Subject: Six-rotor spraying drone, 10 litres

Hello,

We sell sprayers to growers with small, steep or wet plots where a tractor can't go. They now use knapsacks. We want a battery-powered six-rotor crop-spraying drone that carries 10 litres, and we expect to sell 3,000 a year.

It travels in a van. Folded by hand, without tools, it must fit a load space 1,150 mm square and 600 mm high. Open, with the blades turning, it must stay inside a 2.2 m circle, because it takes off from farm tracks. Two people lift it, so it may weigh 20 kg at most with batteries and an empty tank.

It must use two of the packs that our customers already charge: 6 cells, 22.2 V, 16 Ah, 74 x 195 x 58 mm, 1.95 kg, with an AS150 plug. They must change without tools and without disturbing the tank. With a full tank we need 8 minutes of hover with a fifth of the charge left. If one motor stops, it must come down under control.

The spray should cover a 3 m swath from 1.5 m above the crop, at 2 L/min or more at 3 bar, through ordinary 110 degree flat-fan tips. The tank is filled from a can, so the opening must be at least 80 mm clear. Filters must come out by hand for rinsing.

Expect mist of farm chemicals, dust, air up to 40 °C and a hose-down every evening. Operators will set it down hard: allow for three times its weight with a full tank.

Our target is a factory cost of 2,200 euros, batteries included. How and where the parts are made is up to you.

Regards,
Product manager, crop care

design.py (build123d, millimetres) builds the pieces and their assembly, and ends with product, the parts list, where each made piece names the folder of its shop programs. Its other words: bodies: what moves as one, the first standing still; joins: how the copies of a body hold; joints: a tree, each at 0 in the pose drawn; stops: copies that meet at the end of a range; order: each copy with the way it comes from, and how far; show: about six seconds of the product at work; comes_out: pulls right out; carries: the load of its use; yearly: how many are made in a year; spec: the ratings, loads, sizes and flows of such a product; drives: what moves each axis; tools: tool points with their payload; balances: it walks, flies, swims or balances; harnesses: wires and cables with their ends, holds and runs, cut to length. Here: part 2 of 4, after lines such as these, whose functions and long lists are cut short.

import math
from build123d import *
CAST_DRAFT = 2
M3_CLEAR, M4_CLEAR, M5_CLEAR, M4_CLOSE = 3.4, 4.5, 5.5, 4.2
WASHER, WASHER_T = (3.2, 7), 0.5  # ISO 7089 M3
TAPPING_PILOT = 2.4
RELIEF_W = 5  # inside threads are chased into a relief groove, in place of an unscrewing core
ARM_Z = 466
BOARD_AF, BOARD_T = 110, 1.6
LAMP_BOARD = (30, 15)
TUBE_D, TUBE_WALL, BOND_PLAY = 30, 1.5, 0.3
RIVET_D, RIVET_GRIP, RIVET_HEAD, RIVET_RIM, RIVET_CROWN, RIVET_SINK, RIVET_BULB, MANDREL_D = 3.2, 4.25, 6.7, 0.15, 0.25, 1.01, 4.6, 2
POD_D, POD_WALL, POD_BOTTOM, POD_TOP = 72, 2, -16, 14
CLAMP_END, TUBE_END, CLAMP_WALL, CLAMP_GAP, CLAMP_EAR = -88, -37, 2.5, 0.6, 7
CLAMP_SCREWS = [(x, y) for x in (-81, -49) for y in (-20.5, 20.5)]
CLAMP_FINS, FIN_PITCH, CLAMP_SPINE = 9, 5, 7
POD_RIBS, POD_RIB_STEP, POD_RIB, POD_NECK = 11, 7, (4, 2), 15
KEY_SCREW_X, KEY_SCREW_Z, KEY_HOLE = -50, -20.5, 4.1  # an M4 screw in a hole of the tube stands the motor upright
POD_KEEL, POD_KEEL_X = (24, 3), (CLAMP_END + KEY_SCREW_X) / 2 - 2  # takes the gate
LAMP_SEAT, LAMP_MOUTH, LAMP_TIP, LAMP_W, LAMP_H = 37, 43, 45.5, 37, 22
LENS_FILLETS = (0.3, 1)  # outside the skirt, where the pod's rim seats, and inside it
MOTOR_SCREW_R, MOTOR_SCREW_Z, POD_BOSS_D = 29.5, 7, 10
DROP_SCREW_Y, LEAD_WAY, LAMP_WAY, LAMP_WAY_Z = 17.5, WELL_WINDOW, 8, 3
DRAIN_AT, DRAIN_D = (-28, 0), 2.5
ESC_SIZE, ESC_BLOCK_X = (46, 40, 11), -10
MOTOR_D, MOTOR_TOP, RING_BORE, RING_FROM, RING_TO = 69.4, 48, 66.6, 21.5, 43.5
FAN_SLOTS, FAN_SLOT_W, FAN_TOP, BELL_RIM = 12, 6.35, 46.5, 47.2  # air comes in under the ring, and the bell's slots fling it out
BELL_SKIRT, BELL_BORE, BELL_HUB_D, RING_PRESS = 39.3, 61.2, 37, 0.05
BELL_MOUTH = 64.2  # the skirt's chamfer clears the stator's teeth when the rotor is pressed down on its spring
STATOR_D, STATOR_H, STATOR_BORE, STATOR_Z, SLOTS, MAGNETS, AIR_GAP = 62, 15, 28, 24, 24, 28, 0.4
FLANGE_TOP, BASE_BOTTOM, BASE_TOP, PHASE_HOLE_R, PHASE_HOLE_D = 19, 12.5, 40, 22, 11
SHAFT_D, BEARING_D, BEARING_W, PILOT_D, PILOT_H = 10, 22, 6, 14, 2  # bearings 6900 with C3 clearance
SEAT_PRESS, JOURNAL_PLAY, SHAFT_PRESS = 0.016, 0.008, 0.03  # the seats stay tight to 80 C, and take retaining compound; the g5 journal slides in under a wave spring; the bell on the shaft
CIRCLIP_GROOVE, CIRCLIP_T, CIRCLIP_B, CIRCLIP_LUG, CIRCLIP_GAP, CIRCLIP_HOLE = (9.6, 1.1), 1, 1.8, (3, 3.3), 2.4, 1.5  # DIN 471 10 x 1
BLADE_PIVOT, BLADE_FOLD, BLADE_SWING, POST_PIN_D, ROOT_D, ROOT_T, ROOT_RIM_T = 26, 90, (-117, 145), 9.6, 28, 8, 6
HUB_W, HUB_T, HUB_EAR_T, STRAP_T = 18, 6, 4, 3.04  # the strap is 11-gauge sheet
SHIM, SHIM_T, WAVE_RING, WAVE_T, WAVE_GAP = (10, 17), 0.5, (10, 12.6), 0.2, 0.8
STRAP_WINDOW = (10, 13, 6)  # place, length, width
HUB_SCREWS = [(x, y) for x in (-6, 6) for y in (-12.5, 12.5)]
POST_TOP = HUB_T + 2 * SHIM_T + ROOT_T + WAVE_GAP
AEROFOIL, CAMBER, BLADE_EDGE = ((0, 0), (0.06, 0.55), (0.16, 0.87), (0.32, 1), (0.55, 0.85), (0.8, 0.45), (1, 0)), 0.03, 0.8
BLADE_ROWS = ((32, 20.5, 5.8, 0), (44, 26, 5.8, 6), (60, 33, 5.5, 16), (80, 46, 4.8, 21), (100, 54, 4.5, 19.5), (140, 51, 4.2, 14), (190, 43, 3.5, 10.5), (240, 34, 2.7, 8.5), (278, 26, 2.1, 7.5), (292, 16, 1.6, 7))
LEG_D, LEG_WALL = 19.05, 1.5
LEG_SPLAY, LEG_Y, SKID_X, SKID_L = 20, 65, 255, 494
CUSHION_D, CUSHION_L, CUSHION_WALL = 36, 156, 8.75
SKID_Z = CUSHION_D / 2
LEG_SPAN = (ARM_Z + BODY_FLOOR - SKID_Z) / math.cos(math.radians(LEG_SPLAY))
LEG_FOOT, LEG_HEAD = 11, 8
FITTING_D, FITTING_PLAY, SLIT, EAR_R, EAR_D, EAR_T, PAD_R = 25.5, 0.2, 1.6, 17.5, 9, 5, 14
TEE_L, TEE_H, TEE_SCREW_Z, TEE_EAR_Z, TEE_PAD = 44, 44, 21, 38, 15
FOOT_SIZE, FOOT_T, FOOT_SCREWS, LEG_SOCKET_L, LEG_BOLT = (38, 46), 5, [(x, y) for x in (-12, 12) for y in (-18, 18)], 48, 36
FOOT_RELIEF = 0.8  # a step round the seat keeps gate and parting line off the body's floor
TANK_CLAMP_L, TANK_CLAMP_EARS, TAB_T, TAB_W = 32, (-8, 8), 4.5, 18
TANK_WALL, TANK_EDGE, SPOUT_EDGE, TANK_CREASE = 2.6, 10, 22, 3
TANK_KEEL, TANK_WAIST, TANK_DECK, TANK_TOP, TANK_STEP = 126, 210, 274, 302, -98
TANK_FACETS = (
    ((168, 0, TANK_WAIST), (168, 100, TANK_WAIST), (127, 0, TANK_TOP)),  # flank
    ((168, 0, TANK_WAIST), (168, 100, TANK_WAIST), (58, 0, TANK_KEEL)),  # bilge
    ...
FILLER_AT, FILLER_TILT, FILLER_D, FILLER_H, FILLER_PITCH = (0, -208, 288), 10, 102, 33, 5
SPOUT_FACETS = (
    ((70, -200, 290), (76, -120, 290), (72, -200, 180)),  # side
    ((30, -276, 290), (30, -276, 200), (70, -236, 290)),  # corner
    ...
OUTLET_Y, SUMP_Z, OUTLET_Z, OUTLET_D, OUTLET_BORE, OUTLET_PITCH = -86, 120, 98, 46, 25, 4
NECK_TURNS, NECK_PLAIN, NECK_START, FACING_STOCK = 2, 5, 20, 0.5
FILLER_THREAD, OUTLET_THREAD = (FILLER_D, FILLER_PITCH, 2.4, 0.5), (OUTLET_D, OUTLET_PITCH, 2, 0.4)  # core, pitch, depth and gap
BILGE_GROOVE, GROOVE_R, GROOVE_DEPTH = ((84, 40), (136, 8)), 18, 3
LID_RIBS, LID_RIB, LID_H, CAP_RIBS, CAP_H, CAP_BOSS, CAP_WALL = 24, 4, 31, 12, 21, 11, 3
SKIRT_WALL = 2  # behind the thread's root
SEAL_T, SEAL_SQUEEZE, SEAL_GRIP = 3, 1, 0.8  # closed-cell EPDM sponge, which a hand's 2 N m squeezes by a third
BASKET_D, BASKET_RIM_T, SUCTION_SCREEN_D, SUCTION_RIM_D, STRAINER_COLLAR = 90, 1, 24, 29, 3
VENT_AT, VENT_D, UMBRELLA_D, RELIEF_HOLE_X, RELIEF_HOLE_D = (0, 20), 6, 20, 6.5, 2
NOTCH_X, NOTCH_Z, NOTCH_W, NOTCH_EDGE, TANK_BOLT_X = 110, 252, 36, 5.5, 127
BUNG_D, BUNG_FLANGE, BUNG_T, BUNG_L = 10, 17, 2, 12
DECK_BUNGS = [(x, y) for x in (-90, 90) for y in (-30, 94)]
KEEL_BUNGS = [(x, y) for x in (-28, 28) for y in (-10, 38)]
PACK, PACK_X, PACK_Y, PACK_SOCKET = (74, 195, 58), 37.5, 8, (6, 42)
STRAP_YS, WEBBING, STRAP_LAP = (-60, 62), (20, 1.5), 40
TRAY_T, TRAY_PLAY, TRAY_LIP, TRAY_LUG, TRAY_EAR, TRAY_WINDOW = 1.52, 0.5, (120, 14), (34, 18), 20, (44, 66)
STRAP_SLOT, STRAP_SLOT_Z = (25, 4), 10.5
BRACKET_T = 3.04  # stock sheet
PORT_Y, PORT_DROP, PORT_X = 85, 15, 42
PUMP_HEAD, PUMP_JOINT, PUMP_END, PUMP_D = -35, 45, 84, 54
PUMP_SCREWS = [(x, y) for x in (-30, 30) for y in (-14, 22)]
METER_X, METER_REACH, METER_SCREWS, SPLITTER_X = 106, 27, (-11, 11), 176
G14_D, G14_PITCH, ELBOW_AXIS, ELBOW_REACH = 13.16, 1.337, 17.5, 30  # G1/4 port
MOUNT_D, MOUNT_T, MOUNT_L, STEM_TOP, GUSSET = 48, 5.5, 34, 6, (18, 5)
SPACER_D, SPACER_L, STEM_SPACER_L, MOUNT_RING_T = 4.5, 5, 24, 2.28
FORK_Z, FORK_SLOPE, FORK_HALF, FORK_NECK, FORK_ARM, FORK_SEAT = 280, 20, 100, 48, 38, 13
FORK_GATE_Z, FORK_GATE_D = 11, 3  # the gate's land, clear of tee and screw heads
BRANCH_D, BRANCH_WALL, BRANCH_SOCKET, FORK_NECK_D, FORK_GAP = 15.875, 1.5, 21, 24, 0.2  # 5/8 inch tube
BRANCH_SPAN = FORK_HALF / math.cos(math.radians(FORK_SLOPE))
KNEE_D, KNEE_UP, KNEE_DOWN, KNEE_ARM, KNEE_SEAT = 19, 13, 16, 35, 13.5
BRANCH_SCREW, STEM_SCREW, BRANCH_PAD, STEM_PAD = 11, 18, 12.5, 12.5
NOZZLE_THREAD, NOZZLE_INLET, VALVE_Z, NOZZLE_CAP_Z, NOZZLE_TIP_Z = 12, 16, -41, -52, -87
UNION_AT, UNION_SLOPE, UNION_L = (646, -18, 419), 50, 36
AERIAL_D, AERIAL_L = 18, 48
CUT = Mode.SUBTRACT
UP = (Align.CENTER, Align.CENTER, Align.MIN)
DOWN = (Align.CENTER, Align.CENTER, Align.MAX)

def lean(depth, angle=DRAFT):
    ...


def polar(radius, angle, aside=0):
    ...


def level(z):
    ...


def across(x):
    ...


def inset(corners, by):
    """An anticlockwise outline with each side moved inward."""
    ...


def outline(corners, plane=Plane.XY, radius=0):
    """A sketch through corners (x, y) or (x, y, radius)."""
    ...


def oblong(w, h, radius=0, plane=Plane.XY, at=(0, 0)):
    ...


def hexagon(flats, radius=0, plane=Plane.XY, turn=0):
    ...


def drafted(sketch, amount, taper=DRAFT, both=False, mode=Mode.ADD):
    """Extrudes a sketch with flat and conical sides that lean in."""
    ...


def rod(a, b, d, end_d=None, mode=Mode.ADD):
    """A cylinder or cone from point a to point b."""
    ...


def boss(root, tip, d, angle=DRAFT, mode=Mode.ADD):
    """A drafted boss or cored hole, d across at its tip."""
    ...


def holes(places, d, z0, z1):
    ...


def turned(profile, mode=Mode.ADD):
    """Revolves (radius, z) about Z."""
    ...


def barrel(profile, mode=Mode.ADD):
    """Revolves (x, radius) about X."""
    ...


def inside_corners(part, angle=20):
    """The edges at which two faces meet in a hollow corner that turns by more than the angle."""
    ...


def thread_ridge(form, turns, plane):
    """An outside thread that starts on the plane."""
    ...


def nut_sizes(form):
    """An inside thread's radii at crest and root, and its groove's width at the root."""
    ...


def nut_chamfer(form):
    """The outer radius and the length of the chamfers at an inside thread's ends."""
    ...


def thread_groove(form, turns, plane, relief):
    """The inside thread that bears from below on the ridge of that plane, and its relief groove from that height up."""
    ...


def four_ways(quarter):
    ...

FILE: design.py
def make_blind_rivet():
    bore, r, head, back = MANDREL_D / 2, RIVET_D / 2, RIVET_HEAD / 2, -RIVET_GRIP
    with BuildPart() as rivet:
        with BuildSketch(Plane.XZ):
            with BuildLine():
                Polyline((head, RIVET_RIM), (head, 0), (r, -RIVET_SINK), (r, back))
                Spline((r, back), (RIVET_BULB / 2, back - 0.4 * RIVET_D), (0.54 * RIVET_D, back - RIVET_D), tangents=((1, 0), (-0.2, -1)))
                Polyline((0.54 * RIVET_D, back - RIVET_D), (bore, back - RIVET_D), (bore, RIVET_CROWN))
                ThreePointArc((bore, RIVET_CROWN), (0.64 * head, RIVET_RIM + 0.72 * (RIVET_CROWN - RIVET_RIM)), (head, RIVET_RIM))
            make_face()
        revolve(axis=Axis.Z)
    return rivet.part


def make_rivet_mandrel():
    tail = -RIVET_GRIP - RIVET_D
    with BuildPart() as mandrel:
        rod((0, 0, tail), (0, 0, 0.3 * RIVET_CROWN), MANDREL_D)
        rod((0, 0, tail - 0.4 * RIVET_D), (0, 0, tail), 0.92 * RIVET_D)
        fillet(mandrel.edges().group_by(Axis.Z)[0], 0.25 * RIVET_D)
    return mandrel.part


# ---------------------------------------------------------------- pod, motor and propeller

MOTOR_SCREWS = [polar(MOTOR_SCREW_R, 45 + 90 * k) for k in range(4)]
DROP_SCREWS = [(0, -DROP_SCREW_Y), (0, DROP_SCREW_Y)]
NECK_FACE = Pos(TUBE_END + lean(TUBE_D / 2, 1), 0, 0) * Rot(0, 1, 0)
SPIGOT_R = MOTOR_SCREW_R - POD_BOSS_D / 2 - 0.25
SHAFT_END = BASE_BOTTOM - CIRCLIP_GROOVE[1] - 1.6
BASE_OUTSIDE = [(SPIGOT_R - 0.4, BASE_BOTTOM), (SPIGOT_R, BASE_BOTTOM + 0.4), (SPIGOT_R, POD_TOP), (MOTOR_D / 2, POD_TOP), (MOTOR_D / 2, FLANGE_TOP), (STATOR_BORE / 2 + 2, FLANGE_TOP),
                (STATOR_BORE / 2 + 2, STATOR_Z), (STATOR_BORE / 2 - 0.02, STATOR_Z), (STATOR_BORE / 2 - 0.02, BASE_TOP - 0.5), (STATOR_BORE / 2 - 0.5, BASE_TOP)]
BELL_UNDER, SKIRT_R, FAN_FROM = BASE_TOP + WAVE_GAP, (RING_BORE + RING_PRESS) / 2, (BELL_HUB_D + FAN_SLOT_W) / 2 + 0.5
BELL_OUTSIDE = [(SKIRT_R - 0.3, BELL_SKIRT), (SKIRT_R, BELL_SKIRT + 0.3), (SKIRT_R, RING_TO), (MOTOR_D / 2, RING_TO), (MOTOR_D / 2, BELL_RIM), (MOTOR_D / 2 - 2, MOTOR_TOP)]


def clamp_half(side, end):
    """One half of the finned tube clamp, above (1) or below (-1) the split."""
    r = TUBE_D / 2 + CLAMP_WALL
    fins = [p for k in range(CLAMP_FINS) for x in [CLAMP_END + 3 + k * FIN_PITCH] for p in ((x - 1.3, r), (x - 0.7, r + 2), (x + 0.7, r + 2), (x + 1.3, r))]
    with BuildPart() as half:
        barrel([(CLAMP_END, 0), (CLAMP_END, TUBE_D / 2), (CLAMP_END + 0.8, r), *(fins if side > 0 else []), (end - 0.8, r), (end, TUBE_D / 2), (end, 0)])
        split(bisect_by=level(side * CLAMP_GAP), keep=Keep.TOP if side > 0 else Keep.BOTTOM)
        if side > 0:
            drafted(oblong(CLAMP_FINS * FIN_PITCH - 2, CLAMP_SPINE, 0, level(TUBE_D / 2), (CLAMP_END + 3 + (CLAMP_FINS - 1) * FIN_PITCH / 2, 0)), CLAMP_WALL + 2.2, CAST_DRAFT)
        (x0, y0), (x1, y1) = CLAMP_SCREWS[0], CLAMP_SCREWS[-1]
        drafted(oblong(x1 - x0, y1 - y0 + 5, 0, level(side * CLAMP_GAP), ((x0 + x1) / 2, 0)), side * 3, taper=CAST_DRAFT)
        with Locations(*CLAMP_SCREWS):
            boss((0, 0, side * CLAMP_GAP), (0, 0, side * CLAMP_EAR), 8.6, CAST_DRAFT)
    return half.part


def tube_seat():
    """It ends on the pod's neck, whose face leans back with the draft."""
    with BuildPart() as seat:
        rod((CLAMP_END - 1, 0, 0), (TUBE_END + 2, 0, 0), TUBE_D)
        split(bisect_by=Plane(NECK_FACE * Plane.YZ.location), keep=Keep.BOTTOM)
    add(seat.part, mode=CUT)


def pod_casting():
    r, floor, split_z = POD_D / 2, POD_BOTTOM + POD_WALL, -CLAMP_GAP
    with BuildPart() as room:
        turned([(0, floor), (r - POD_WALL - 1.3, floor, 1.5), (r - POD_WALL - 0.3, POD_TOP), (0, POD_TOP)])
        for k in range(4):
            drafted(oblong(20, POD_BOSS_D + 2, POD_BOSS_D / 2 + 0.9, level(floor).rotated((0, 0, 45 + 90 * k)), (MOTOR_SCREW_R - POD_BOSS_D / 2 + 9, 0)), POD_TOP - floor, taper=CAST_DRAFT, mode=CUT)
        with Locations(*DROP_SCREWS):
            boss((0, 0, floor), (0, 0, floor + 5), 7, 3, CUT)
    with BuildPart() as pod:
        turned([(0, POD_BOTTOM), (r - 0.6, POD_BOTTOM, 2), (r, split_z), (r - 0.5, POD_TOP), (0, POD_TOP)])
        add(clamp_half(-1, -r + 7))
        neck, cheek = [(TUBE_END + lean(TUBE_D / 2 + split_z, 1), POD_NECK), polar(r - 0.6, 140)], [(CLAMP_SCREWS[-1][0], CLAMP_SCREWS[-1][1] + 2.5), polar(r - 0.6, 125)]
        for side, height, angle in ((neck, POD_TOP - split_z, 1), (cheek, -3, CAST_DRAFT)):
            drafted(outline(side + [(x, -y) for x, y in side[::-1]], level(split_z)), height, angle)
        for a in (side + POD_RIB_STEP * (k - POD_RIBS // 2) for side in (85, -85) for k in range(POD_RIBS)):
            drafted(oblong(*POD_RIB, 0, level(split_z).rotated((0, 0, a)), (r, 0)), POD_BOTTOM + POD_WALL + 0.5 - split_z, 1.5)
        boss((KEY_SCREW_X, 0, -TUBE_D / 2 + 1), (KEY_SCREW_X, 0, KEY_SCREW_Z), 8.6, CAST_DRAFT)
        drafted(oblong(*POD_KEEL, 1, level(-TUBE_D / 2 - 1), (POD_KEEL_X, 0)), KEY_SCREW_Z + TUBE_D / 2 + 1, CAST_DRAFT)
        drafted(oblong(LAMP_W + 2 * lean(16, 5), LAMP_H + 2 * lean(16, 5), 5, across(LAMP_MOUTH - 16)), 16, taper=5)
        add(room.part, mode=CUT)
        drafted(oblong(LAMP_W - 4, LAMP_H - 4, 1.8, across(LAMP_MOUTH)), LAMP_SEAT - LAMP_MOUTH, taper=4, mode=CUT)
        tube_seat()
        with Locations(*MOTOR_SCREWS):
            boss((0, 0, POD_BOTTOM), (0, 0, MOTOR_SCREW_Z), 6, CAST_DRAFT, CUT)
    return pod.part


def make_pod_base():
    with BuildPart() as pod:
        add(pod_casting())
        holes(MOTOR_SCREWS, M3_CLEAR, MOTOR_SCREW_Z, POD_TOP)
        holes(CLAMP_SCREWS, 3, -CLAMP_EAR, 0)
        holes(DROP_SCREWS, 3, POD_BOTTOM, 0)
        holes([(KEY_SCREW_X, 0)], 4, KEY_SCREW_Z, 0)
        holes([DRAIN_AT], DRAIN_D, POD_BOTTOM, POD_BOTTOM + POD_WALL)
        rod((TUBE_END - 1, 0, 0), (TUBE_END + 7, 0, 0), LEAD_WAY, mode=CUT)
        rod((LAMP_SEAT, 0, LAMP_WAY_Z), (LAMP_SEAT - 8, 0, LAMP_WAY_Z), LAMP_WAY, mode=CUT)
    return pod.part


def make_clamp_cap():
    with BuildPart() as cap:
        add(clamp_half(1, TUBE_END))
        tube_seat()
        with Locations(*CLAMP_SCREWS):
            boss((0, 0, 20), (0, 0, CLAMP_EAR), 6.2, 3, CUT)
            boss((0, 0, CLAMP_EAR), (0, 0, CLAMP_GAP), 3.3, 2.5, CUT)
    return cap.part


def make_lamp_lens():
    """Its skirt holds the lamp board on its seat."""
    skirt = LAMP_MOUTH - LAMP_SEAT - BOARD_T
    with BuildPart() as lens:
        drafted(oblong(LAMP_W, LAMP_H, 3.6), LAMP_TIP - LAMP_MOUTH, taper=5)
        chamfer(lens.edges().group_by(Axis.Z)[-1], 1)
        drafted(oblong(LAMP_W - 4.2, LAMP_H - 4.2, 1.7), -skirt, taper=4)
        fillet(inside_corners(lens.part), LENS_FILLETS[0])
        drafted(oblong(LAMP_BOARD[0] - 1, LAMP_BOARD[1] - 1, 1.5, level(-skirt)), skirt + 0.5, taper=2, mode=CUT)
        fillet(inside_corners(lens.part), LENS_FILLETS[1])
    return lens.part


def make_lamp_board():
    with BuildPart() as board:
        Box(*LAMP_BOARD, BOARD_T, align=UP)
    return board.part


def make_motor_controller():
    """Potted, with its lead block and two capacitors on top."""
    w, d, h = ESC_SIZE
    with BuildPart() as controller:
        Box(w, d, h, align=UP)
        chamfer(controller.edges().filter_by(Axis.Z), 12)
        holes(DROP_SCREWS, 9.5, 0, h)
        extrude(oblong(8, 16, 1.5, level(h), (ESC_BLOCK_X + 4, 0)), 7)
        for y in (-9, 9):
            rod((-1, y, h + 3.5), (15, y, h + 3.5), 8)
    return controller.part


def make_motor_base():
    seat, waist = (BEARING_D - SEAT_PRESS) / 2, BEARING_D / 2 - 1.5
    with BuildPart() as base:
        turned([*BASE_OUTSIDE, (seat + 0.4, BASE_TOP), (seat, BASE_TOP - 0.4), (seat, BASE_TOP - BEARING_W), (waist, BASE_TOP - BEARING_W),
                (waist, BASE_BOTTOM + BEARING_W), (seat, BASE_BOTTOM + BEARING_W), (seat, BASE_BOTTOM + 0.4), (seat + 0.4, BASE_BOTTOM)])
        holes(MOTOR_SCREWS, 3, POD_TOP, FLANGE_TOP)
        holes([(PHASE_HOLE_R, 0)], PHASE_HOLE_D, BASE_BOTTOM, FLANGE_TOP)
    return base.part


def make_stator_stack():
    with BuildPart() as stack:
        with BuildSketch():
            Circle(STATOR_D / 2)
            Circle(STATOR_D / 2 - 1.2, mode=CUT)
            with PolarLocations(STATOR_D / 2, SLOTS, 180 / SLOTS):
                Rectangle(4, 1.8, mode=CUT)
            with PolarLocations(STATOR_D / 2 - 7.5, SLOTS):
                Rectangle(13.6, 2.6)
            Circle(STATOR_BORE / 2 + 4.5)
        extrude(amount=STATOR_H)
        turned([(0, 0), (STATOR_BORE / 2 + 0.5, 0), (STATOR_BORE / 2, 0.5), (STATOR_BORE / 2, STATOR_H), (0, STATOR_H)], CUT)
    return stack.part


def make_stator_winding():
    """A coil round each tooth, and the ring of their connections."""
    inner, outer = STATOR_BORE / 2 + 5.8, STATOR_D / 2 - 1.6
    with BuildPart() as coil:
        loft([oblong(w, STATOR_H + 6, 0, across(x), (0, STATOR_H / 2)) for x, w in ((inner, 4.8), (outer, 7))], ruled=True)
        Box(STATOR_D, 2.6, STATOR_H, align=UP, mode=CUT)
    with BuildPart() as winding:
        turned([(inner + 0.5, -3.8), (inner + 4, -3.8), (inner + 4, -2), (inner + 0.5, -2)])
        with PolarLocations(0, SLOTS):
            add(coil.part)
    return winding.part


def make_magnet_ring():
    face = STATOR_D / 2 + AIR_GAP
    with BuildPart() as ring:
        turned([(RING_BORE / 2, RING_FROM), (MOTOR_D / 2, RING_FROM), (MOTOR_D / 2, RING_TO), (RING_BORE / 2 + 0.4, RING_TO), (RING_BORE / 2, RING_TO - 0.4)])
        with Locations((0, 0, STATOR_Z)), PolarLocations(face + 1.1, MAGNETS):
            Box(2.2, 5.6, STATOR_H, align=UP)
    return ring.part


def make_motor_bell():
    """Its skirt is pressed into the magnet ring with retaining compound; the slots under its closed top are the motor's fan."""
    r, hub, bore = SHAFT_D / 2, BELL_HUB_D / 2, BELL_BORE / 2
    with BuildPart() as bell:
        turned([*BELL_OUTSIDE, (r + 0.5, MOTOR_TOP), (r, MOTOR_TOP - 0.5), (r, BELL_UNDER), (hub, BELL_UNDER), (hub, RING_TO), (bore, RING_TO), (bore, BELL_UNDER), (BELL_MOUTH / 2, BELL_SKIRT)])
        with BuildSketch(level(FAN_TOP)):
            with PolarLocations(MOTOR_D / 2, FAN_SLOTS):
                SlotCenterToCenter(MOTOR_D - 2 * FAN_FROM, FAN_SLOT_W)
        extrude(amount=BELL_SKIRT - FAN_TOP, mode=CUT)
        holes(HUB_SCREWS, 3, BASE_TOP, MOTOR_TOP)
    return bell.part


JOURNAL_D, BELL_SEAT_D = SHAFT_D - JOURNAL_PLAY, SHAFT_D + SHAFT_PRESS
SHAFT_OUTSIDE = [(SHAFT_D / 2 - 0.5, SHAFT_END), (JOURNAL_D / 2, SHAFT_END + 0.8), (JOURNAL_D / 2, BASE_TOP), (BELL_SEAT_D / 2, BASE_TOP + 0.5), (BELL_SEAT_D / 2, MOTOR_TOP),
                 (PILOT_D / 2 - 0.03, MOTOR_TOP), (PILOT_D / 2 - 0.03, MOTOR_TOP + PILOT_H)]


def make_motor_shaft():
    """Its head carries the lift and centres the hub."""
    d, w = CIRCLIP_GROOVE
    with BuildPart() as shaft:
        turned([(0, SHAFT_END), *SHAFT_OUTSIDE, (0, MOTOR_TOP + PILOT_H)])
        turned([(d / 2, BASE_BOTTOM - w), (SHAFT_D, BASE_BOTTOM - w), (SHAFT_D, BASE_BOTTOM), (d / 2, BASE_BOTTOM)], CUT)
    return shaft.part


def make_circlip():
    r, (wide, high) = CIRCLIP_GROOVE[0] / 2, CIRCLIP_LUG
    x = (CIRCLIP_GAP + wide) / 2
    y = math.sqrt((r + high - CIRCLIP_HOLE) ** 2 - x**2)
    with BuildPart() as clip:
        with BuildSketch() as flat:
            with Locations((0, 0.2 * CIRCLIP_B)):
                Circle(r + 0.8 * CIRCLIP_B)
            with Locations((-x, -0.6 * r), (x, -0.6 * r)):
                Rectangle(wide, r + high, align=(Align.CENTER, Align.MAX))
            Circle(r + high, mode=Mode.INTERSECT)
            Circle(r, mode=CUT)
            Rectangle(CIRCLIP_GAP, r + 2 * high, align=(Align.CENTER, Align.MAX), mode=CUT)
            fillet(flat.vertices(), 0.15 * CIRCLIP_B)
            with Locations((-x, -y), (x, -y)):
                Circle(CIRCLIP_HOLE / 2, mode=CUT)
        extrude(amount=CIRCLIP_T)
    return clip.part


def hub_plan():
    x, y = HUB_SCREWS[-1]
    end, side = BLADE_PIVOT + HUB_W / 2, HUB_W / 2
    return outline(four_ways([(end, side, side - 0.5), (x + 11, side, 6), (x + 3, y + 4, 4)]))


def make_propeller_hub():
    posts = [(-BLADE_PIVOT, 0), (BLADE_PIVOT, 0)]
    with BuildPart() as hub:
        extrude(hub_plan(), HUB_T)
        for side in (1, -1):
            extrude(oblong(4 * BLADE_PIVOT, HUB_W, 0, level(HUB_EAR_T), (0, side * HUB_W)), HUB_T, mode=CUT)
        with Locations(*posts):
            Cylinder(POST_PIN_D / 2, POST_TOP, align=UP)
        holes(posts, 4, 0, POST_TOP)
        holes(HUB_SCREWS, M3_CLEAR, 0, HUB_T)
        holes([(0, 0)], PILOT_D, 0, HUB_T)
    return hub.part


def make_hub_strap():
    """Close on its screws, so that it shares the blades' pull with the hub."""
    with BuildPart() as strap:
        with BuildSketch():
            SlotCenterToCenter(2 * BLADE_PIVOT, HUB_W)
            with Locations((-STRAP_WINDOW[0], 0), (STRAP_WINDOW[0], 0)):
                SlotOverall(*STRAP_WINDOW[1:], mode=CUT)
        extrude(amount=STRAP_T)
        holes([(-BLADE_PIVOT, 0), (BLADE_PIVOT, 0)], M4_CLOSE, 0, STRAP_T)
    return strap.part


def make_wave_washer():
    wave = (WAVE_GAP - WAVE_T) / 2
    rims = [Edge.make_spline([(*polar(d / 2, a), wave + wave * math.cos(math.radians(3 * a))) for a in range(0, 360, 10)], periodic=True) for d in WAVE_RING]
    with BuildPart() as washer:
        extrude(Face.make_surface_from_curves(*rims), amount=WAVE_T, dir=(0, 0, 1))
    return washer.part


def blade_line(row, face):
    """Points from leading to trailing edge on the back (1), camber line (0) or face (-1) of one section."""
    radius, chord, thick, angle = row
    points = []
    for u, full in AEROFOIL:
        rise = CAMBER * chord * min(angle / 7, 1) * (4 * u * (1 - u) - 0.8) + face * (BLADE_EDGE + (thick - BLADE_EDGE) * full) / 2
        points.append(polar((0.4 - u) * chord, angle, rise))
    return points


def make_blade_ccw():
    """Turns anticlockwise, seen from above. At 6200 rpm it pulls 2.5 kN: 20 MPa across the eye and 24 in the neck."""
    with BuildPart() as blade:
        for row in BLADE_ROWS:
            back, face = blade_line(row, 1), blade_line(row, -1)
            with BuildSketch(across(row[0] - BLADE_PIVOT)):
                with BuildLine():
                    Spline(*back)
                    Line(back[-1], face[-1])
                    Spline(*face[::-1])
                    Line(face[0], back[0])
                make_face()
        loft()
        eye = [(0, ROOT_T / 2), (SHIM[1] / 2, ROOT_T / 2), (SHIM[1] / 2 + 0.6, ROOT_RIM_T / 2), (ROOT_D / 2, ROOT_RIM_T / 2)]
        turned(eye + [(r, -z) for r, z in eye[::-1]])
        holes([(0, 0)], POST_PIN_D + 0.2, -ROOT_T, ROOT_T)
    return blade.part


def make_blade_cw():
    with BuildPart() as blade:
        mirror(make_blade_ccw(), Plane.XZ)
    return blade.part


def make_aerial():
    with BuildPart() as aerial:
        turned([(0, 0), (AERIAL_D / 2, 0), (AERIAL_D / 2, -AERIAL_L, 2), (0, -AERIAL_L)])
        extrude(oblong(12, 2 * DROP_SCREW_Y + 10, 5), -MOUNT_T)
        holes(DROP_SCREWS, M3_CLEAR, 0, -MOUNT_T)
    return aerial.part


# ---------------------------------------------------------------- landing gear

LEG_L = LEG_SPAN - LEG_FOOT - LEG_HEAD
LEG_BORE = LEG_D + FITTING_PLAY
TAB_Z = NOTCH_Z - BUNG_T
TANK_CLAMP_X = SKID_X - lean(TAB_Z - SKID_Z, LEG_SPLAY)
SPLAYED = Rot(0, -LEG_SPLAY, 0)


def plain_tube(d, wall, length):
    turned([(d / 2 - wall, 0), (d / 2, 0), (d / 2, length), (d / 2 - wall, length)])


def socket_bore(seat, mouth, d):
    """A tube's seat with its lead-in."""
    way = (Vector(mouth) - Vector(seat)).normalized()
    rod(seat, mouth, d, mode=CUT)
    rod(Vector(mouth) - way * 0.6, mouth, d, d + 1.2, CUT)


def make_leg():
    bolt = LEG_L + LEG_HEAD - LEG_BOLT
    with BuildPart() as leg:
        plain_tube(LEG_D, LEG_WALL, LEG_L)
        rod((0, -LEG_D, bolt), (0, LEG_D, bolt), M4_CLOSE, mode=CUT)
        rod((-LEG_D, 0, TEE_SCREW_Z - LEG_FOOT), (LEG_D, 0, TEE_SCREW_Z - LEG_FOOT), 3.2, mode=CUT)
    return leg.part


def make_skid():
    with BuildPart() as skid:
        plain_tube(LEG_D, LEG_WALL, SKID_L)
        for z in (SKID_L / 2 - LEG_Y, SKID_L / 2 + LEG_Y):
            rod((-LEG_D, 0, z), (LEG_D, 0, z), 3.2, mode=CUT)
    return skid.part


def make_skid_cushion():
    with BuildPart() as cushion:
        plain_tube(CUSHION_D, CUSHION_WALL, CUSHION_L)
    return cushion.part


def make_skid_plug():
    r = LEG_D / 2 - LEG_WALL + 0.2
    with BuildPart() as plug:
        turned([(0, 0), (r - 2, 0), (r - 2, -12), (r - 0.8, -12), (r, -10), (r, 0), (LEG_D / 2, 0), (LEG_D / 2, 3, 2), (0, 3)])
    return plug.part


def make_leg_socket(drilled=True):
    """Z runs up the leg; the flange lies against the body's floor."""
    flange = Plane(SPLAYED.inverse())
    with BuildPart() as foot:
        drafted(oblong(FOOT_SIZE[0] * math.cos(math.radians(LEG_SPLAY)), FOOT_SIZE[1], 5, level(10)), -24)
        split(bisect_by=flange.offset(-FOOT_T), keep=Keep.TOP)
    with BuildPart() as socket:
        boss((0, 0, 10), (0, 0, -LEG_SOCKET_L), FITTING_D - 0.5)
        drafted(oblong(10, 2 * (PAD_R + lean(LEG_BOLT + 10)), 0, level(10)), -LEG_SOCKET_L - 6)
        loft([oblong(w, t, 0, level(z)) for w, t, z in ((36, 3.6, 10), (FITTING_D + 1, 2.4, 6 - LEG_SOCKET_L))], ruled=True)
        add(foot.part)
        split(bisect_by=flange.offset(-FOOT_RELIEF), keep=Keep.BOTTOM)
        drafted(oblong(*[size - 2 * FOOT_RELIEF for size in FOOT_SIZE], 5, flange.offset(-FOOT_RELIEF)), FOOT_RELIEF, LEG_SPLAY + 5)
        socket_bore((0, 0, -LEG_HEAD), (0, 0, -LEG_SOCKET_L), LEG_BORE)
        boss((0, 0, 10), (0, 0, -LEG_HEAD), LEG_D - 3, 5, CUT)
        with Locations((0, 2.4 - PAD_R), (0, PAD_R - 2.4)):
            boss((0, 0, 10), (0, 0, -6), 2.4, 1, CUT)
        if drilled:
            rod((0, -LEG_D, -LEG_BOLT), (0, LEG_D, -LEG_BOLT), M4_CLOSE, mode=CUT)
            with Locations(flange.location):
                holes(FOOT_SCREWS, M3_CLEAR, 0, -FOOT_T)
    return socket.part


def make_skid_tee():
    """Z runs up the leg, Y along the skid."""
    with BuildPart() as tee:
        rod((0, -TEE_L / 2, 0), (0, TEE_L / 2, 0), FITTING_D + 0.5)
        rod((0, 0, 0), (0, 0, TEE_H), FITTING_D)
        drafted(outline([(-TEE_L / 2 + 1, 11), (TEE_L / 2 - 1, 11), (11, 27), (-11, 27)], Plane.YZ), 1.5, both=True)
        drafted(oblong(2 * EAR_R + EAR_D, EAR_D, 4, Plane.YZ, (0, TEE_EAR_Z)), EAR_T, both=True)
        for z in (0, TEE_SCREW_Z):
            for side in (1, -1):
                boss((side * 8, 0, z), (side * TEE_PAD, 0, z), 7.5, 5)
            rod((-TEE_PAD, 0, z), (TEE_PAD, 0, z), M3_CLEAR, mode=CUT)
        for side in (1, -1):
            socket_bore((0, 0, 0), (0, side * TEE_L / 2, 0), LEG_BORE)
            rod((-EAR_T, side * EAR_R, TEE_EAR_Z), (EAR_T, side * EAR_R, TEE_EAR_Z), M3_CLEAR, mode=CUT)
        socket_bore((0, 0, LEG_FOOT), (0, 0, TEE_H), LEG_BORE)
        drafted(oblong(SLIT + 0.4, 60, 0, level(TEE_H)), -16, mode=CUT)
    return tee.part


def make_tank_clamp(drilled=True):
    """Its origin is on the leg's axis, level with the top of the tab."""
    bolt, half = TANK_BOLT_X - TANK_CLAMP_X, TANK_CLAMP_L / 2
    with BuildPart() as clamp:
        with Locations(SPLAYED):
            rod((0, 0, -half), (0, 0, half), FITTING_D)
        for z in TANK_CLAMP_EARS:
            drafted(oblong(EAR_R, EAR_D, 4, Plane(SPLAYED * Plane.XZ.location), ((EAR_R + EAR_D) / 2, z)), EAR_T, both=True)
        drafted(outline([(0, 0), (bolt - 8, 0, 1), (bolt - 8, -TAB_T, 1), (0, -TAB_T)], Plane.XZ), TAB_W / 2, both=True)
        drafted(outline([(-6, -2), (bolt + 4, -2), (-6, -17)], Plane.XZ), 1.6, both=True)
        with Locations(SPLAYED):
            for side in (1, -1):
                socket_bore((0, 0, 0), (0, 0, side * half), LEG_BORE)
            with Locations((EAR_R, 0, 0)):
                Box(2 * EAR_R, SLIT, TANK_CLAMP_L, mode=CUT)
            for z in TANK_CLAMP_EARS:
                rod((EAR_R, -EAR_T, z), (EAR_R, EAR_T, z), M3_CLEAR, mode=CUT)
        if drilled:
            holes([(bolt, 0)], M5_CLEAR, 1, -TAB_T - 1)
    return clamp.part


# ---------------------------------------------------------------- tank, battery and pump

FILLER = Pos(FILLER_AT) * Rot(FILLER_TILT, 0, 0)
MOUTH = FILLER * Pos(0, 0, FILLER_H)
OUTLET = Pos(0, OUTLET_Y, OUTLET_Z) * Rot(0, 180, 0)
CAP_SEAT = SEAL_T - SEAL_SQUEEZE  # the cap stops on the strainer's rim, which its seal grips
LID_SEAT = 2 * CAP_SEAT + BASKET_RIM_T  # a seal on each side of the basket's rim
CLAMP_BUNGS = [(side * TANK_BOLT_X, side * y) for side in (1, -1) for y in (-LEG_Y, LEG_Y)]


def faceted(facets, middle, edge, wall, lid=None):
    """A convex body inside the facets and their mirror images, with round edges."""
    planes = [lid] if lid else []
    for corners in facets:
        for side in (1, -1):
            a, b, c = (Vector(side * x, y, z) for x, y, z in corners)
            normal = (b - a).cross(c - a).normalized()
            if side > 0 or abs(normal.X) > 1e-6:
                planes.append(Plane(a, z_dir=normal if normal.dot(a - Vector(middle)) > 0 else -normal))
    with BuildPart() as form:
        with Locations(middle):
            Box(800, 800, 800)
        for plane in planes:
            split(bisect_by=plane.offset(-edge), keep=Keep.BOTTOM)
        offset(amount=edge - wall, kind=Kind.ARC)
    return form.part


def neck_start(form, mouth):
    """The plane on which a neck's thread starts."""
    return Plane(mouth * Pos(0, 0, -NECK_PLAIN - NECK_TURNS * form[1]) * Rot(0, 0, NECK_START))


def cap_bore(form):
    return 2 * nut_sizes(form)[0]


def bilge_grooves(wall):
    """Two slanting flutes that stiffen the bilges."""
    (x1, _, z1), _, (x0, _, z0) = TANK_FACETS[1]
    out, r = Vector(z1 - z0, 0, x0 - x1).normalized(), GROOVE_R + wall
    a, b = (Vector(x, y, z0 + (x - x0) * (z1 - z0) / (x1 - x0)) + out * (GROOVE_R - GROOVE_DEPTH) for x, y in BILGE_GROOVE)
    with BuildPart() as grooves:
        with BuildSketch(Plane((a + b) / 2, x_dir=b - a, z_dir=(b - a).cross(out))):
            SlotCenterToCenter((b - a).length, 2 * r)
            split(bisect_by=Plane.ZX)
        revolve(axis=Axis(a, b - a))
        mirror(about=Plane.YZ)
    return grooves.part

def tank_form(wall=0, neck=0):
    """The tank's outside, or the room inside a wall; neck lengthens the filler."""
    with BuildPart() as notch:
        with Locations((NOTCH_X - wall, 0, NOTCH_Z + wall)):
            Box(100, NOTCH_W + 2 * wall, 150, align=(Align.MIN, Align.CENTER, Align.MAX))
        fillet(notch.edges(), 6 + wall)
    with BuildPart() as form:
        add(faceted(TANK_FACETS, (0, 0, TANK_WAIST), TANK_EDGE, wall))
        deck = inset([(TANK_STEP, TANK_DECK), (200, TANK_DECK), (200, TANK_TOP + 28), (TANK_STEP - 20, TANK_TOP + 28)], -wall)
        extrude(outline([(*deck[0], 6 + wall), *deck[1:]], Plane.YZ), 200, both=True, mode=CUT)
        fillet(form.edges(Select.NEW), NOTCH_EDGE - wall)
        with Locations(*[Pos(0, y, 0) * Rot(0, 0, a) for y in (-LEG_Y, LEG_Y) for a in (0, 180)]):
            add(notch.part, mode=CUT)
        fillet(form.edges(Select.NEW), NOTCH_EDGE - wall)
        add(faceted(SPOUT_FACETS, (0, -160, TANK_WAIST), SPOUT_EDGE, wall, Plane(FILLER)))
        fillet(form.edges(Select.NEW), TANK_CREASE + wall)
        with Locations(FILLER):
            rod((0, 0, -15), (0, 0, FILLER_H + neck), FILLER_D - 2 * wall)
        fillet(form.edges(Select.NEW), TANK_CREASE + wall)
        rod((0, OUTLET_Y, SUMP_Z + 15), (0, OUTLET_Y, OUTLET_Z - FACING_STOCK + 1.1 * wall), OUTLET_D - 2.2 * wall)
        fillet(form.edges(Select.NEW), TANK_CREASE + wall)
        fillet(form.edges().sort_by(Axis.Z)[0], 4 - wall)
        add(bilge_grooves(wall), mode=CUT)
        if not wall:
            for neck, mouth in ((FILLER_THREAD, MOUTH), (OUTLET_THREAD, OUTLET)):
                thread_ridge(neck, NECK_TURNS, neck_start(neck, mouth))
    return form.part


def make_tank():
    with BuildPart() as tank:
        add(tank_form())
        add(tank_form(TANK_WALL, 1), mode=CUT)
        holes([(0, OUTLET_Y)], OUTLET_D, OUTLET_Z - 2 * FACING_STOCK, OUTLET_Z)  # faced, to take the pinch seam off the seal's seat
        holes([(0, OUTLET_Y)], OUTLET_BORE, OUTLET_Z, SUMP_Z)
        for places, z in ((CLAMP_BUNGS, NOTCH_Z), (KEEL_BUNGS, TANK_KEEL), (DECK_BUNGS, TANK_DECK - TANK_WALL)):
            holes(places, BUNG_D, z, z + TANK_WALL)
    return tank.part


def make_tank_insert(thread):
    """A blind brass thread in a polyethylene plug; z = 0 is the face of its flange."""
    with BuildPart() as plug:
        turned([(thread / 2, 0), (BUNG_FLANGE / 2, 0), (BUNG_FLANGE / 2, -BUNG_T), (BUNG_D / 2, -BUNG_T), (BUNG_D / 2, -BUNG_L, 1), (0, -BUNG_L), (0, 2 - BUNG_L), (thread / 2, 2 - BUNG_L)])
    return plug.part


def screw_cap(form, seat, height, ribs, rib_d, threaded):
    """A ribbed cap; z = 0 is the face that presses the seal."""
    (bore, root, _), rim, start = nut_sizes(form), CAP_WALL - height, neck_start(form, Pos(0, 0, -seat))
    r, (outer, run) = root + SKIRT_WALL, nut_chamfer(form)
    turned([(0, CAP_WALL), (r, CAP_WALL, 2), (r + lean(height), rim), (0, rim)])
    with PolarLocations(r - 0.35, ribs, 180 / ribs):
        boss((0, 0, rim), (0, 0, 0), rib_d, 1)
    turned([(0, 0), (bore, 0), (bore + lean(-rim), rim + run), (outer, rim), (0, rim)], CUT)
    if threaded:
        thread_groove(form, range(-2, NECK_TURNS + 1), start, -SEAL_T - RELIEF_W - start.origin.Z)


def make_tank_lid(threaded=True):
    with BuildPart() as lid:
        screw_cap(FILLER_THREAD, LID_SEAT, LID_H, LID_RIBS, LID_RIB, threaded)
        drafted(oblong(80, 3, 1, level(CAP_WALL)), 4, taper=3)  # grip
        holes([VENT_AT], VENT_D, 0, CAP_WALL)
        holes([(VENT_AT[0] + side * RELIEF_HOLE_X, VENT_AT[1]) for side in (-1, 1)], RELIEF_HOLE_D, 0, CAP_WALL)
    return lid.part


def make_outlet_cap(tapped=True):
    with BuildPart() as cap:
        screw_cap(OUTLET_THREAD, CAP_SEAT, CAP_H, CAP_RIBS, 3, tapped)
        boss((0, 0, CAP_WALL), (0, 0, CAP_WALL + CAP_BOSS), 20, 1)
        boss((0, 0, CAP_WALL + CAP_BOSS), (0, 0, 0), 11, mode=CUT)
        if tapped:
            holes([(0, 0)], G14_D, 0, CAP_WALL + CAP_BOSS)
    return cap.part


def flat_ring(bore, d, t):
    with BuildPart() as ring:
        plain_tube(d, (d - bore) / 2, t)
    return ring.part


def make_lid_seal():
    return flat_ring(FILLER_D - 10, cap_bore(FILLER_THREAD) + SEAL_GRIP, SEAL_T)


def make_basket_seal():
    return flat_ring(BASKET_D - SEAL_GRIP, FILLER_D, SEAL_T)


def make_outlet_seal():
    return flat_ring(SUCTION_RIM_D - SEAL_GRIP, cap_bore(OUTLET_THREAD) + SEAL_GRIP, SEAL_T)


def make_vent_valve():
    """Its duckbill lets air in, and its umbrella lifts off the lid's two holes to let pressure out; the lips are drawn ajar"""
    r, rim = VENT_D / 2, UMBRELLA_D / 2
    with BuildPart() as valve:
        turned([(0, 2), (r + 1, 2), (rim, 0.5), (rim, 0), (rim - 1, 0), (r + 1.5, 1), (r + 1.5, 0), (r + 0.2, 0),
                (r + 0.2, -CAP_WALL), (r + 0.7, -CAP_WALL), (r + 0.7, -CAP_WALL - 0.6), (r - 0.2, -CAP_WALL - 2), (r - 0.2, -11), (0, -11)])
        for side in (1, -1):
            extrude(outline([(side * r, -6), (side * 0.6, -11), (side * r, -11)], Plane.XZ), r, both=True, mode=CUT)
        holes([(0, 0)], 3, -7, 2)
        extrude(oblong(0.3, 4), -11, mode=CUT)
    return valve.part


def make_strainer(rim, rim_t, d, depth):
    with BuildPart() as basket:
        turned([(0, -depth), (0.4 * d, -depth), (d / 2, -STRAINER_COLLAR), (d / 2, 0), (rim / 2, 0), (rim / 2, rim_t), (d / 2 - 1, rim_t),
                (d / 2 - 1, -STRAINER_COLLAR), (0.4 * d - 1, 1 - depth), (0, 1 - depth)])
        with Locations((0, 0, -depth / 2)), PolarLocations(d / 2, 12, 15):
            Box(d / 2.5, d / 8, depth - 2 * STRAINER_COLLAR - 2, mode=CUT)
    return basket.part


STRAP_X = PACK_X + PACK[0] / 2
TRAY_X, TRAY_Y = STRAP_X + WEBBING[1], PACK[1] / 2 + TRAY_PLAY  # from the middle to the inside of lugs and lips


def tray_flanges():
    """Where each lip and lug leaves the floor, with x pointing outward, and its length and height."""
    lips = [(Pos(0, PACK_Y) * Rot(0, 0, a) * Pos(TRAY_Y - TRAY_T, 0), *TRAY_LIP) for a in (90, -90)]
    return lips + [(Pos(0, y) * Rot(0, 0, a) * Pos(TRAY_X - TRAY_T, 0), *TRAY_LUG) for a in (0, 180) for y in STRAP_YS]


def tray_floor():
    with BuildSketch() as floor:
        with Locations((0, PACK_Y)):
            RectangleRounded(2 * (TRAY_X - TRAY_T), 2 * (TRAY_Y - TRAY_T), 3)
            with GridLocations(2 * PACK_X - 4, TRAY_WINDOW[1] + 20, 2, 2):
                RectangleRounded(*TRAY_WINDOW, 8, mode=CUT)
        for x, y in DECK_BUNGS:
            with Locations((x - math.copysign(TRAY_EAR / 2, x), y)):
                SlotCenterToCenter(TRAY_EAR, TRAY_EAR)
        with Locations(*DECK_BUNGS):
            Circle(M4_CLEAR / 2, mode=CUT)
    return floor.sketch


def make_battery_plate():
    """A tray: its lips stop the packs fore and aft, and the straps loop through its lugs."""
    t = TRAY_T
    with BuildPart() as plate:
        extrude(tray_floor(), t)
        for place, length, height in tray_flanges():
            bend = [(-1, 0), (2 * t, 0, 2 * t), (2 * t, height), (t, height), (t, t, t), (-1, t)]
            extrude(outline(bend, Plane(place * Plane.XZ.location)), length / 2, both=True)
        with BuildSketch(Plane.YZ):
            with Locations(*[(y, STRAP_SLOT_Z) for y in STRAP_YS]):
                SlotOverall(*STRAP_SLOT)
        extrude(amount=TRAY_X + 2 * t, both=True, mode=CUT)
    return plate.part


def make_battery():
    with BuildPart() as pack:
        Box(*PACK, align=UP)
        fillet(pack.edges(), 4)
        with Locations((0, PACK[1] / 2, PACK_SOCKET[1])):  # AS150 socket
            Box(30, 2 * PACK_SOCKET[0], 16)
            for x in (-6.5, 6.5):
                rod((x, -8, 0), (x, PACK_SOCKET[0], 0), 7, mode=CUT)
    return pack.part


def make_battery_strap():
    """Each end goes out through a lug and is laid back on itself."""
    (width, t), top, bar, back = WEBBING, PACK[2] + TRAY_T, STRAP_SLOT_Z + STRAP_SLOT[1] / 2, TRAY_X + TRAY_T
    half = [(TRAY_X, top + t, 4 + t), (TRAY_X, bar), (back, bar), (back, TRAY_LUG[1]), (TRAY_X + 0.1, TRAY_LUG[1] + 6), (TRAY_X + 0.1, bar + STRAP_LAP), (TRAY_X + t, bar + STRAP_LAP),
            (TRAY_X + t, TRAY_LUG[1] + 6.5), (back + t, TRAY_LUG[1]), (back + t, bar - t, t), (STRAP_X, bar - t, t), (STRAP_X, top, 4)]
    with BuildPart() as strap:
        extrude(outline(half + [(-x, *rest) for x, *rest in half[::-1]], Plane.XZ), width / 2, both=True)
        extrude(oblong(24, width + 5, 3, level(top + 0.5), (PACK_X, 0)), 4)  # buckle
    return strap.part


BRACKET_HOLES = [(x, PORT_Y + y) for x, y in PUMP_SCREWS] + [(METER_X + x, PORT_Y) for x in METER_SCREWS] + [(SPLITTER_X, PORT_Y + 11)]


def make_pump_bracket():
    with BuildPart() as bracket:
        extrude(outline([(-39, -21), (39, -21), (39, PORT_Y - 27, 12), (METER_X, PORT_Y - 10, 30), (SPLITTER_X + 9, PORT_Y - 6), (SPLITTER_X + 9, PORT_Y + 19), (39, PORT_Y + 30), (-39, PORT_Y + 30)], radius=6), BRACKET_T)
        extrude(oblong(32, 36, 8, at=(0, 10)), BRACKET_T, mode=CUT)
        holes(KEEL_BUNGS, M4_CLEAR, 0, BRACKET_T)
        holes(BRACKET_HOLES, M3_CLEAR, 0, BRACKET_T)
    return bracket.part


def make_pump():
    """Head, valve cover, feet and stator; the origin lies between the ports."""
    with BuildPart() as pump:
        extrude(oblong(46, 50, 8, level(-PORT_DROP), (0, 9)), 2 * PORT_DROP - 2)
        extrude(oblong(36, 26, 4, Plane.XZ.offset(15)), -PUMP_HEAD - 15)
        drafted(oblong(30, 16, 7, level(-PORT_DROP), (0, 20)), -5, taper=10)
        rod((0, PUMP_HEAD, 0), (0, PUMP_HEAD - 3, 0), 14)  # the bypass valve's spring housing and setting screw
        extrude(hexagon(3, plane=Plane.XZ.offset(3 - PUMP_HEAD)), -2.5, mode=CUT)
        for x in (-10, 10):
            rod((1.3 * x, PUMP_HEAD, 0), (1.3 * x, PUMP_HEAD - 2, 0), 5.2)
            rod((x, -6, 1 - PORT_DROP), (x * 0.7, 18, 1 - PORT_DROP), 9)
        with Locations(*[(x, y, -PORT_DROP) for x, y in ((0, -12), (-19, 6), (19, 6), (-18, 28), (18, 28))]):
            Cylinder(2.6, 2, align=DOWN)
        for y in {y for x, y in PUMP_SCREWS}:
            extrude(oblong(72, 12, 4, level(PORT_DROP), (0, y)), -8)
        rod((0, 33, 0), (0, PUMP_JOINT, 0), PUMP_D + 2)
        rod((0, PUMP_JOINT, 0), (0, PUMP_END - 6, 0), PUMP_D - 9)
        rod((0, PUMP_JOINT - 8, 0), (0, PUMP_END, 0), 6, mode=CUT)
        rod((0, PUMP_JOINT - 8, 0), (0, PUMP_JOINT - 5, 0), 10, mode=CUT)
        rod((0, 0, 0), (PORT_X, 0, 0), 15)  # push-in port for 8 mm hose
        rod((0, 0, 0), (-PORT_X, 0, 0), 20)  # push-in port for 12 mm hose
        rod((-PORT_X, 0, 0), (PORT_X, 0, 0), 8, mode=CUT)
        holes(PUMP_SCREWS, 3, PORT_DROP - 8, PORT_DROP)
    return pump.part


def make_pump_rotor():
    r, length = PUMP_D / 2, PUMP_END - PUMP_JOINT
    with BuildPart() as rotor:
        turned([(0, -7.9), (4.9, -7.9), (4.9, -5.1), (2.97, -5.1), (2.97, length - 4), (r - 4, length - 4), (r - 4, 1), (r, 1), (r, length, 3), (0, length)])
    return rotor.part


def make_flow_meter():
    with BuildPart() as meter:
        turned([(0, -12), (17, -12, 2), (17, PORT_DROP), (0, PORT_DROP)])
        with PolarLocations(16, 4, 45):
            rod((0, 0, -17), (0, 0, -2), 7)
        rod((-METER_REACH, 0, 0), (METER_REACH, 0, 0), 15)
        rod((-METER_REACH, 0, 0), (METER_REACH, 0, 0), 8, mode=CUT)
        holes([(x, 0) for x in METER_SCREWS], 3, PORT_DROP - 8, PORT_DROP)
    return meter.part


def tee_reach(hose):
    return 2 * hose + 7


def make_hose_tee(hose, stand, eye):
    """Its run lies along X and its branch toward -Y; a tapped eye stands toward +Z."""
    reach = tee_reach(hose)
    with BuildPart() as tee:
        rod((3 - reach, 0, 0), (reach - 3, 0, 0), hose + 7)
        rod((0, 0, 0), (0, 3 - reach, 0), hose + 6.5)
        rod((0, eye, -3), (0, eye, stand), 8)
        extrude(oblong(5, eye, at=(0, eye / 2)), 2, both=True)
        for d, mode in ((hose + 4, Mode.ADD), (hose - 2, CUT)):
            rod((-reach, 0, 0), (reach, 0, 0), d, mode=mode)
            rod((0, 0, 0), (0, -reach, 0), d - 0.2, mode=mode)
        holes([(0, eye)], 3, -3, stand)
    return tee.part


def make_outlet_elbow():
    with BuildPart() as elbow:
        extrude(hexagon(16), 5.5)
        rod((0, 0, -7), (0, 0, 0), G14_D)
        turned([(0, 5.5), (10.5, 5.5), (10.5, ELBOW_AXIS + 11, 6), (0, ELBOW_AXIS + 11)])
        rod((0, 0, ELBOW_AXIS), (ELBOW_REACH - 3, 0, ELBOW_AXIS), 20)
        rod((0, 0, ELBOW_AXIS), (ELBOW_REACH, 0, ELBOW_AXIS), 16)
        rod((0, 0, -7), (0, 0, ELBOW_AXIS + 4.5), 8.4, mode=CUT)
        rod((0, 0, ELBOW_AXIS), (ELBOW_REACH, 0, ELBOW_AXIS), 8, mode=CUT)
    return elbow.part


# ---------------------------------------------------------------- drops and nozzles

STEM_L = ARM_Z + POD_BOTTOM - STEM_TOP - FORK_Z - FORK_SEAT
STEM_HOLES = (3.2, SPACER_D + 0.1)
BRANCH_L = BRANCH_SPAN - FORK_SEAT - KNEE_SEAT
BRANCHES = [Rot(0, side * (90 + FORK_SLOPE), 0) for side in (1, -1)]
TO_FORK = Rot(0, FORK_SLOPE - 90, 0)


def make_drop_mount():
    """Silicone, so that the drop yields when it is struck."""
    bore, screw = LEG_D / 2 - 0.15, -STEM_TOP - STEM_SCREW
    with BuildPart() as mount:
        turned([(bore - 3, 0), (MOUNT_D / 2, 0), (MOUNT_D / 2 - 0.2, -MOUNT_T, 1), (STEM_PAD + 1, -MOUNT_T), (STEM_PAD, -13), (STEM_PAD, -MOUNT_L, 1), (bore, -MOUNT_L), (bore, -STEM_TOP), (bore - 3, -STEM_TOP)])
        for side in (1, -1):
            extrude(outline([(side * 12, -4), (side * GUSSET[0], -4), (side * (GUSSET[0] - 1), -13, 2), (side * 12, -15)], Plane.XZ), GUSSET[1] / 2, both=True)
        holes(DROP_SCREWS, SPACER_D, 0, -MOUNT_T)
        rod((-MOUNT_D, 0, screw), (MOUNT_D, 0, screw), SPACER_D, mode=CUT)
    return mount.part


def make_mount_ring():
    """Clamps the mount's flange all round"""
    with BuildPart() as ring:
        with BuildSketch():
            Circle(MOUNT_D / 2)
            Circle(STEM_PAD + 1.2, mode=CUT)
            RectangleRounded(2 * GUSSET[0] + 1, GUSSET[1] + 1, 1, mode=CUT)
        extrude(amount=MOUNT_RING_T)
        holes(DROP_SCREWS, WASHER[0], 0, MOUNT_RING_T)
    return ring.part


def make_drop_stem():
    with BuildPart() as stem:
        plain_tube(LEG_D, LEG_WALL, STEM_L)
        rod((0, -LEG_D, STEM_SCREW), (0, LEG_D, STEM_SCREW), STEM_HOLES[0], mode=CUT)
        rod((-LEG_D, 0, STEM_L - STEM_SCREW), (LEG_D, 0, STEM_L - STEM_SCREW), STEM_HOLES[1], mode=CUT)
    return stem.part


def make_fork_half():
    """Two of these are bolted round stem and tubes."""
    sockets = [(Location(), LEG_D, FORK_NECK, STEM_SCREW, STEM_PAD), *((branch, BRANCH_D, FORK_ARM, BRANCH_SCREW, BRANCH_PAD) for branch in BRANCHES)]
    with BuildPart() as fork:
        turned([(0, -12), (FORK_NECK_D / 2, -11, 3), (FORK_NECK_D / 2, FORK_NECK - 0.6), (LEG_D / 2 - 1, FORK_NECK), (0, FORK_NECK)])
        with Locations(*BRANCHES):
            rod((0, 0, 4), (0, 0, FORK_ARM - 0.6), BRANCH_SOCKET)
            rod((0, 0, FORK_ARM - 0.6), (0, 0, FORK_ARM), BRANCH_SOCKET, BRANCH_D - 2)
        boss((0, STEM_PAD / 2, 0), (0, STEM_PAD, 0), 8, 5)
        boss((0, STEM_PAD - 1.5, FORK_GATE_Z), (0, STEM_PAD, FORK_GATE_Z), FORK_GATE_D, 20)
        for place, d, end, screw, pad in sockets:
            with Locations(place):
                boss((0, pad / 2, FORK_SEAT + screw), (0, pad, FORK_SEAT + screw), 8, 5)
                rod((0, 0, FORK_SEAT + screw), (0, pad, FORK_SEAT + screw), M3_CLEAR, mode=CUT)
                rod((0, 0, FORK_SEAT), (0, 0, end), d, mode=CUT)
                rod((0, 0, FORK_SEAT), (0, 0, FORK_SEAT - 0.6), d, 2, CUT)
        split(bisect_by=Plane.XZ.offset(-FORK_GAP), keep=Keep.BOTTOM)
        boss((0, 0, 0), (0, 8, 0), 12, 15, CUT)
        drafted(oblong(19, 19, 0, Plane.XZ, (0, 1)), -6, taper=15, mode=CUT)
        boss((0, 8, 0), (0, FORK_GAP, 0), 6.8, 3)
        rod((0, 0, 0), (0, STEM_PAD, 0), M3_CLEAR, mode=CUT)
    return fork.part


def make_fork_tube():
    with BuildPart() as tube:
        plain_tube(BRANCH_D, BRANCH_WALL, BRANCH_L)
        for z in (BRANCH_SCREW, BRANCH_L - BRANCH_SCREW):
            rod((0, -BRANCH_D, z), (0, BRANCH_D, z), 3.2, mode=CUT)
    return tube.part


def make_fork_knee(tapped=True):
    """Its spigot goes into the fork tube."""
    screw, spigot = KNEE_SEAT + BRANCH_SCREW, BRANCH_D - 2 * BRANCH_WALL - 0.15
    with BuildPart() as knee:
        rod((0, 0, -KNEE_DOWN), (0, 0, KNEE_UP - 2), KNEE_D)
        rod((0, 0, KNEE_UP - 2), (0, 0, KNEE_UP), KNEE_D, 9)
        with Locations(TO_FORK):
            rod((0, 0, 3), (0, 0, KNEE_SEAT - 0.3), BRANCH_D)
            rod((0, 0, KNEE_SEAT - 0.3), (0, 0, KNEE_SEAT), BRANCH_D, spigot)
            rod((0, 0, KNEE_SEAT), (0, 0, KNEE_ARM - 1), spigot)
            rod((0, 0, KNEE_ARM - 1), (0, 0, KNEE_ARM), spigot, 2)
            for side in (1, -1):
                drafted(oblong(8.5, 4.5, 2, Plane.XZ.offset(side * KNEE_D / 2), (-2, KNEE_SEAT - 4)), side * (1.2 - KNEE_D / 2), 1, mode=CUT)
                for z, d in ((KNEE_SEAT + 4, 6), (KNEE_ARM - 5, 4)):
                    boss((0, side * KNEE_D / 2, z), (0, side * 1.2, z), d, 1, CUT)
            rod((0, -KNEE_D, screw), (0, KNEE_D, screw), TAPPING_PILOT, mode=CUT)
        boss((0, 0, -KNEE_DOWN), (0, 0, KNEE_UP), 9.4, mode=CUT)
        if tapped:
            holes([(0, 0)], NOZZLE_THREAD, -KNEE_DOWN, KNEE_UP)
    return knee.part


def make_nozzle_body():
    """Push-in inlet above, anti-drip valve toward +X; the origin is that of its knee."""
    r = NOZZLE_THREAD / 2
    with BuildPart() as body:
        turned([(0, NOZZLE_INLET), (r - 1, NOZZLE_INLET), (r - 1, KNEE_UP), (r, KNEE_UP), (r, -KNEE_DOWN), (9.5, -KNEE_DOWN), (9.5, -KNEE_DOWN - 4), (8, -KNEE_DOWN - 6), (8, NOZZLE_CAP_Z + 2),
                (10, NOZZLE_CAP_Z + 2), (10, NOZZLE_CAP_Z), (8, NOZZLE_CAP_Z), (8, NOZZLE_CAP_Z - 16), (0, NOZZLE_CAP_Z - 16)])
        rod((0, 0, VALVE_Z), (22, 0, VALVE_Z), 15)
        holes([(0, 0)], 4, NOZZLE_TIP_Z, NOZZLE_INLET)
    return body.part


def make_nozzle_knob():
    with BuildPart() as knob:
        barrel([(12, 7.5), (12, 13), (27, 13, 2), (27, 7.5), (40, 6.5, 2), (40, 0), (22, 0), (22, 7.5)])
        with Locations(*[Rot(45 * k + 22.5, 0, 0) for k in range(8)]):
            rod((12, 0, 12.8), (24, 0, 12.8), 4)
    return knob.part


def make_nozzle_cap():
    with BuildPart() as cap:
        turned([(8, 0), (11, 0), (12.5, -6, 4), (12.5, -19, 6), (8.5, -29), (5.5, -29), (5.5, -19), (8, -19)])
        with PolarLocations(12, 8, 22.5):
            rod((0, 0, -7), (0, 0, -17), 3.6)
    return cap.part


def make_nozzle_tip():
    end = NOZZLE_TIP_Z - NOZZLE_CAP_Z
    with BuildPart() as tip:
        turned([(2, -16), (7.5, -16), (7.5, -19), (5.5, -19), (5.5, end, 3), (0.6, end), (0.6, end + 4), (2, end + 6)])
        extrude(outline([(0, end + 2.5), (-1.2, end - 0.5), (1.2, end - 0.5)], Plane.YZ), 6, both=True, mode=CUT)  # 110 degree flat fan
    return tip.part


def make_hose_union():
    half = UNION_L / 2
    with BuildPart() as union:
        barrel([(-half, 2), (-half, 6), (3 - half, 6), (3 - half, 7.5), (-3, 7.5), (-1, 5.5), (1, 5.5), (3, 6.5), (half - 3, 6.5), (half - 3, 5), (half, 5), (half, 2)])
    return union.part


# ---------------------------------------------------------------- standard parts

CAP_HEADS = {3: (5.5, 2.5), 4: (7, 3), 6: (10, 5)}  # ISO 4762: head, key
BUTTON_HEADS = {3: (5.7, 2), 4: (7.6, 2.5), 5: (9.5, 3)}  # ISO 7380: head, key
LOCK_NUTS = {3: (5.5, 2.4, 4), 4: (7, 3.2, 5), 6: (10, 5.2, 7)}  # ISO 10511: flats, hexagon, height


def make_cap_screw(d, length):
    head, key = CAP_HEADS[d]
    with BuildPart() as screw:
        turned([(0, -length), (0.38 * d, -length), (d / 2, 0.12 * d - length), (d / 2, 0), (head / 2, 0), (head / 2, 0.9 * d), (0.45 * head, d), (0, d)])
        extrude(hexagon(key, plane=level(d)), -0.55 * d, mode=CUT)
    return screw.part


def make_button_screw(d, length):
    head, key = BUTTON_HEADS[d]
    with BuildPart() as screw:
        turned([(0, -length), (0.38 * d, -length), (d / 2, 0.12 * d - length), (d / 2, 0), (head / 2, 0), (head / 2, 0.08 * d), (0.45 * head, 0.22 * d), (0.22 * head, 0.55 * d), (0, 0.55 * d)])
        extrude(hexagon(key, plane=level(0.55 * d)), -0.35 * d, mode=CUT)
    return screw.part


def make_tapping_screw():
    with BuildPart() as screw:
        turned([(0, -9.5), (0.3, -9.5), (1.45, -7.2), (1.45, 0), (2.75, 0), (2.75, 1.4), (1.8, 2.4), (0, 2.4)])
        with Locations((0, 0, 2.4)), PolarLocations(0, 2, 0, 180):
            Box(3, 0.7, 1.3, align=DOWN, mode=CUT)
    return screw.part
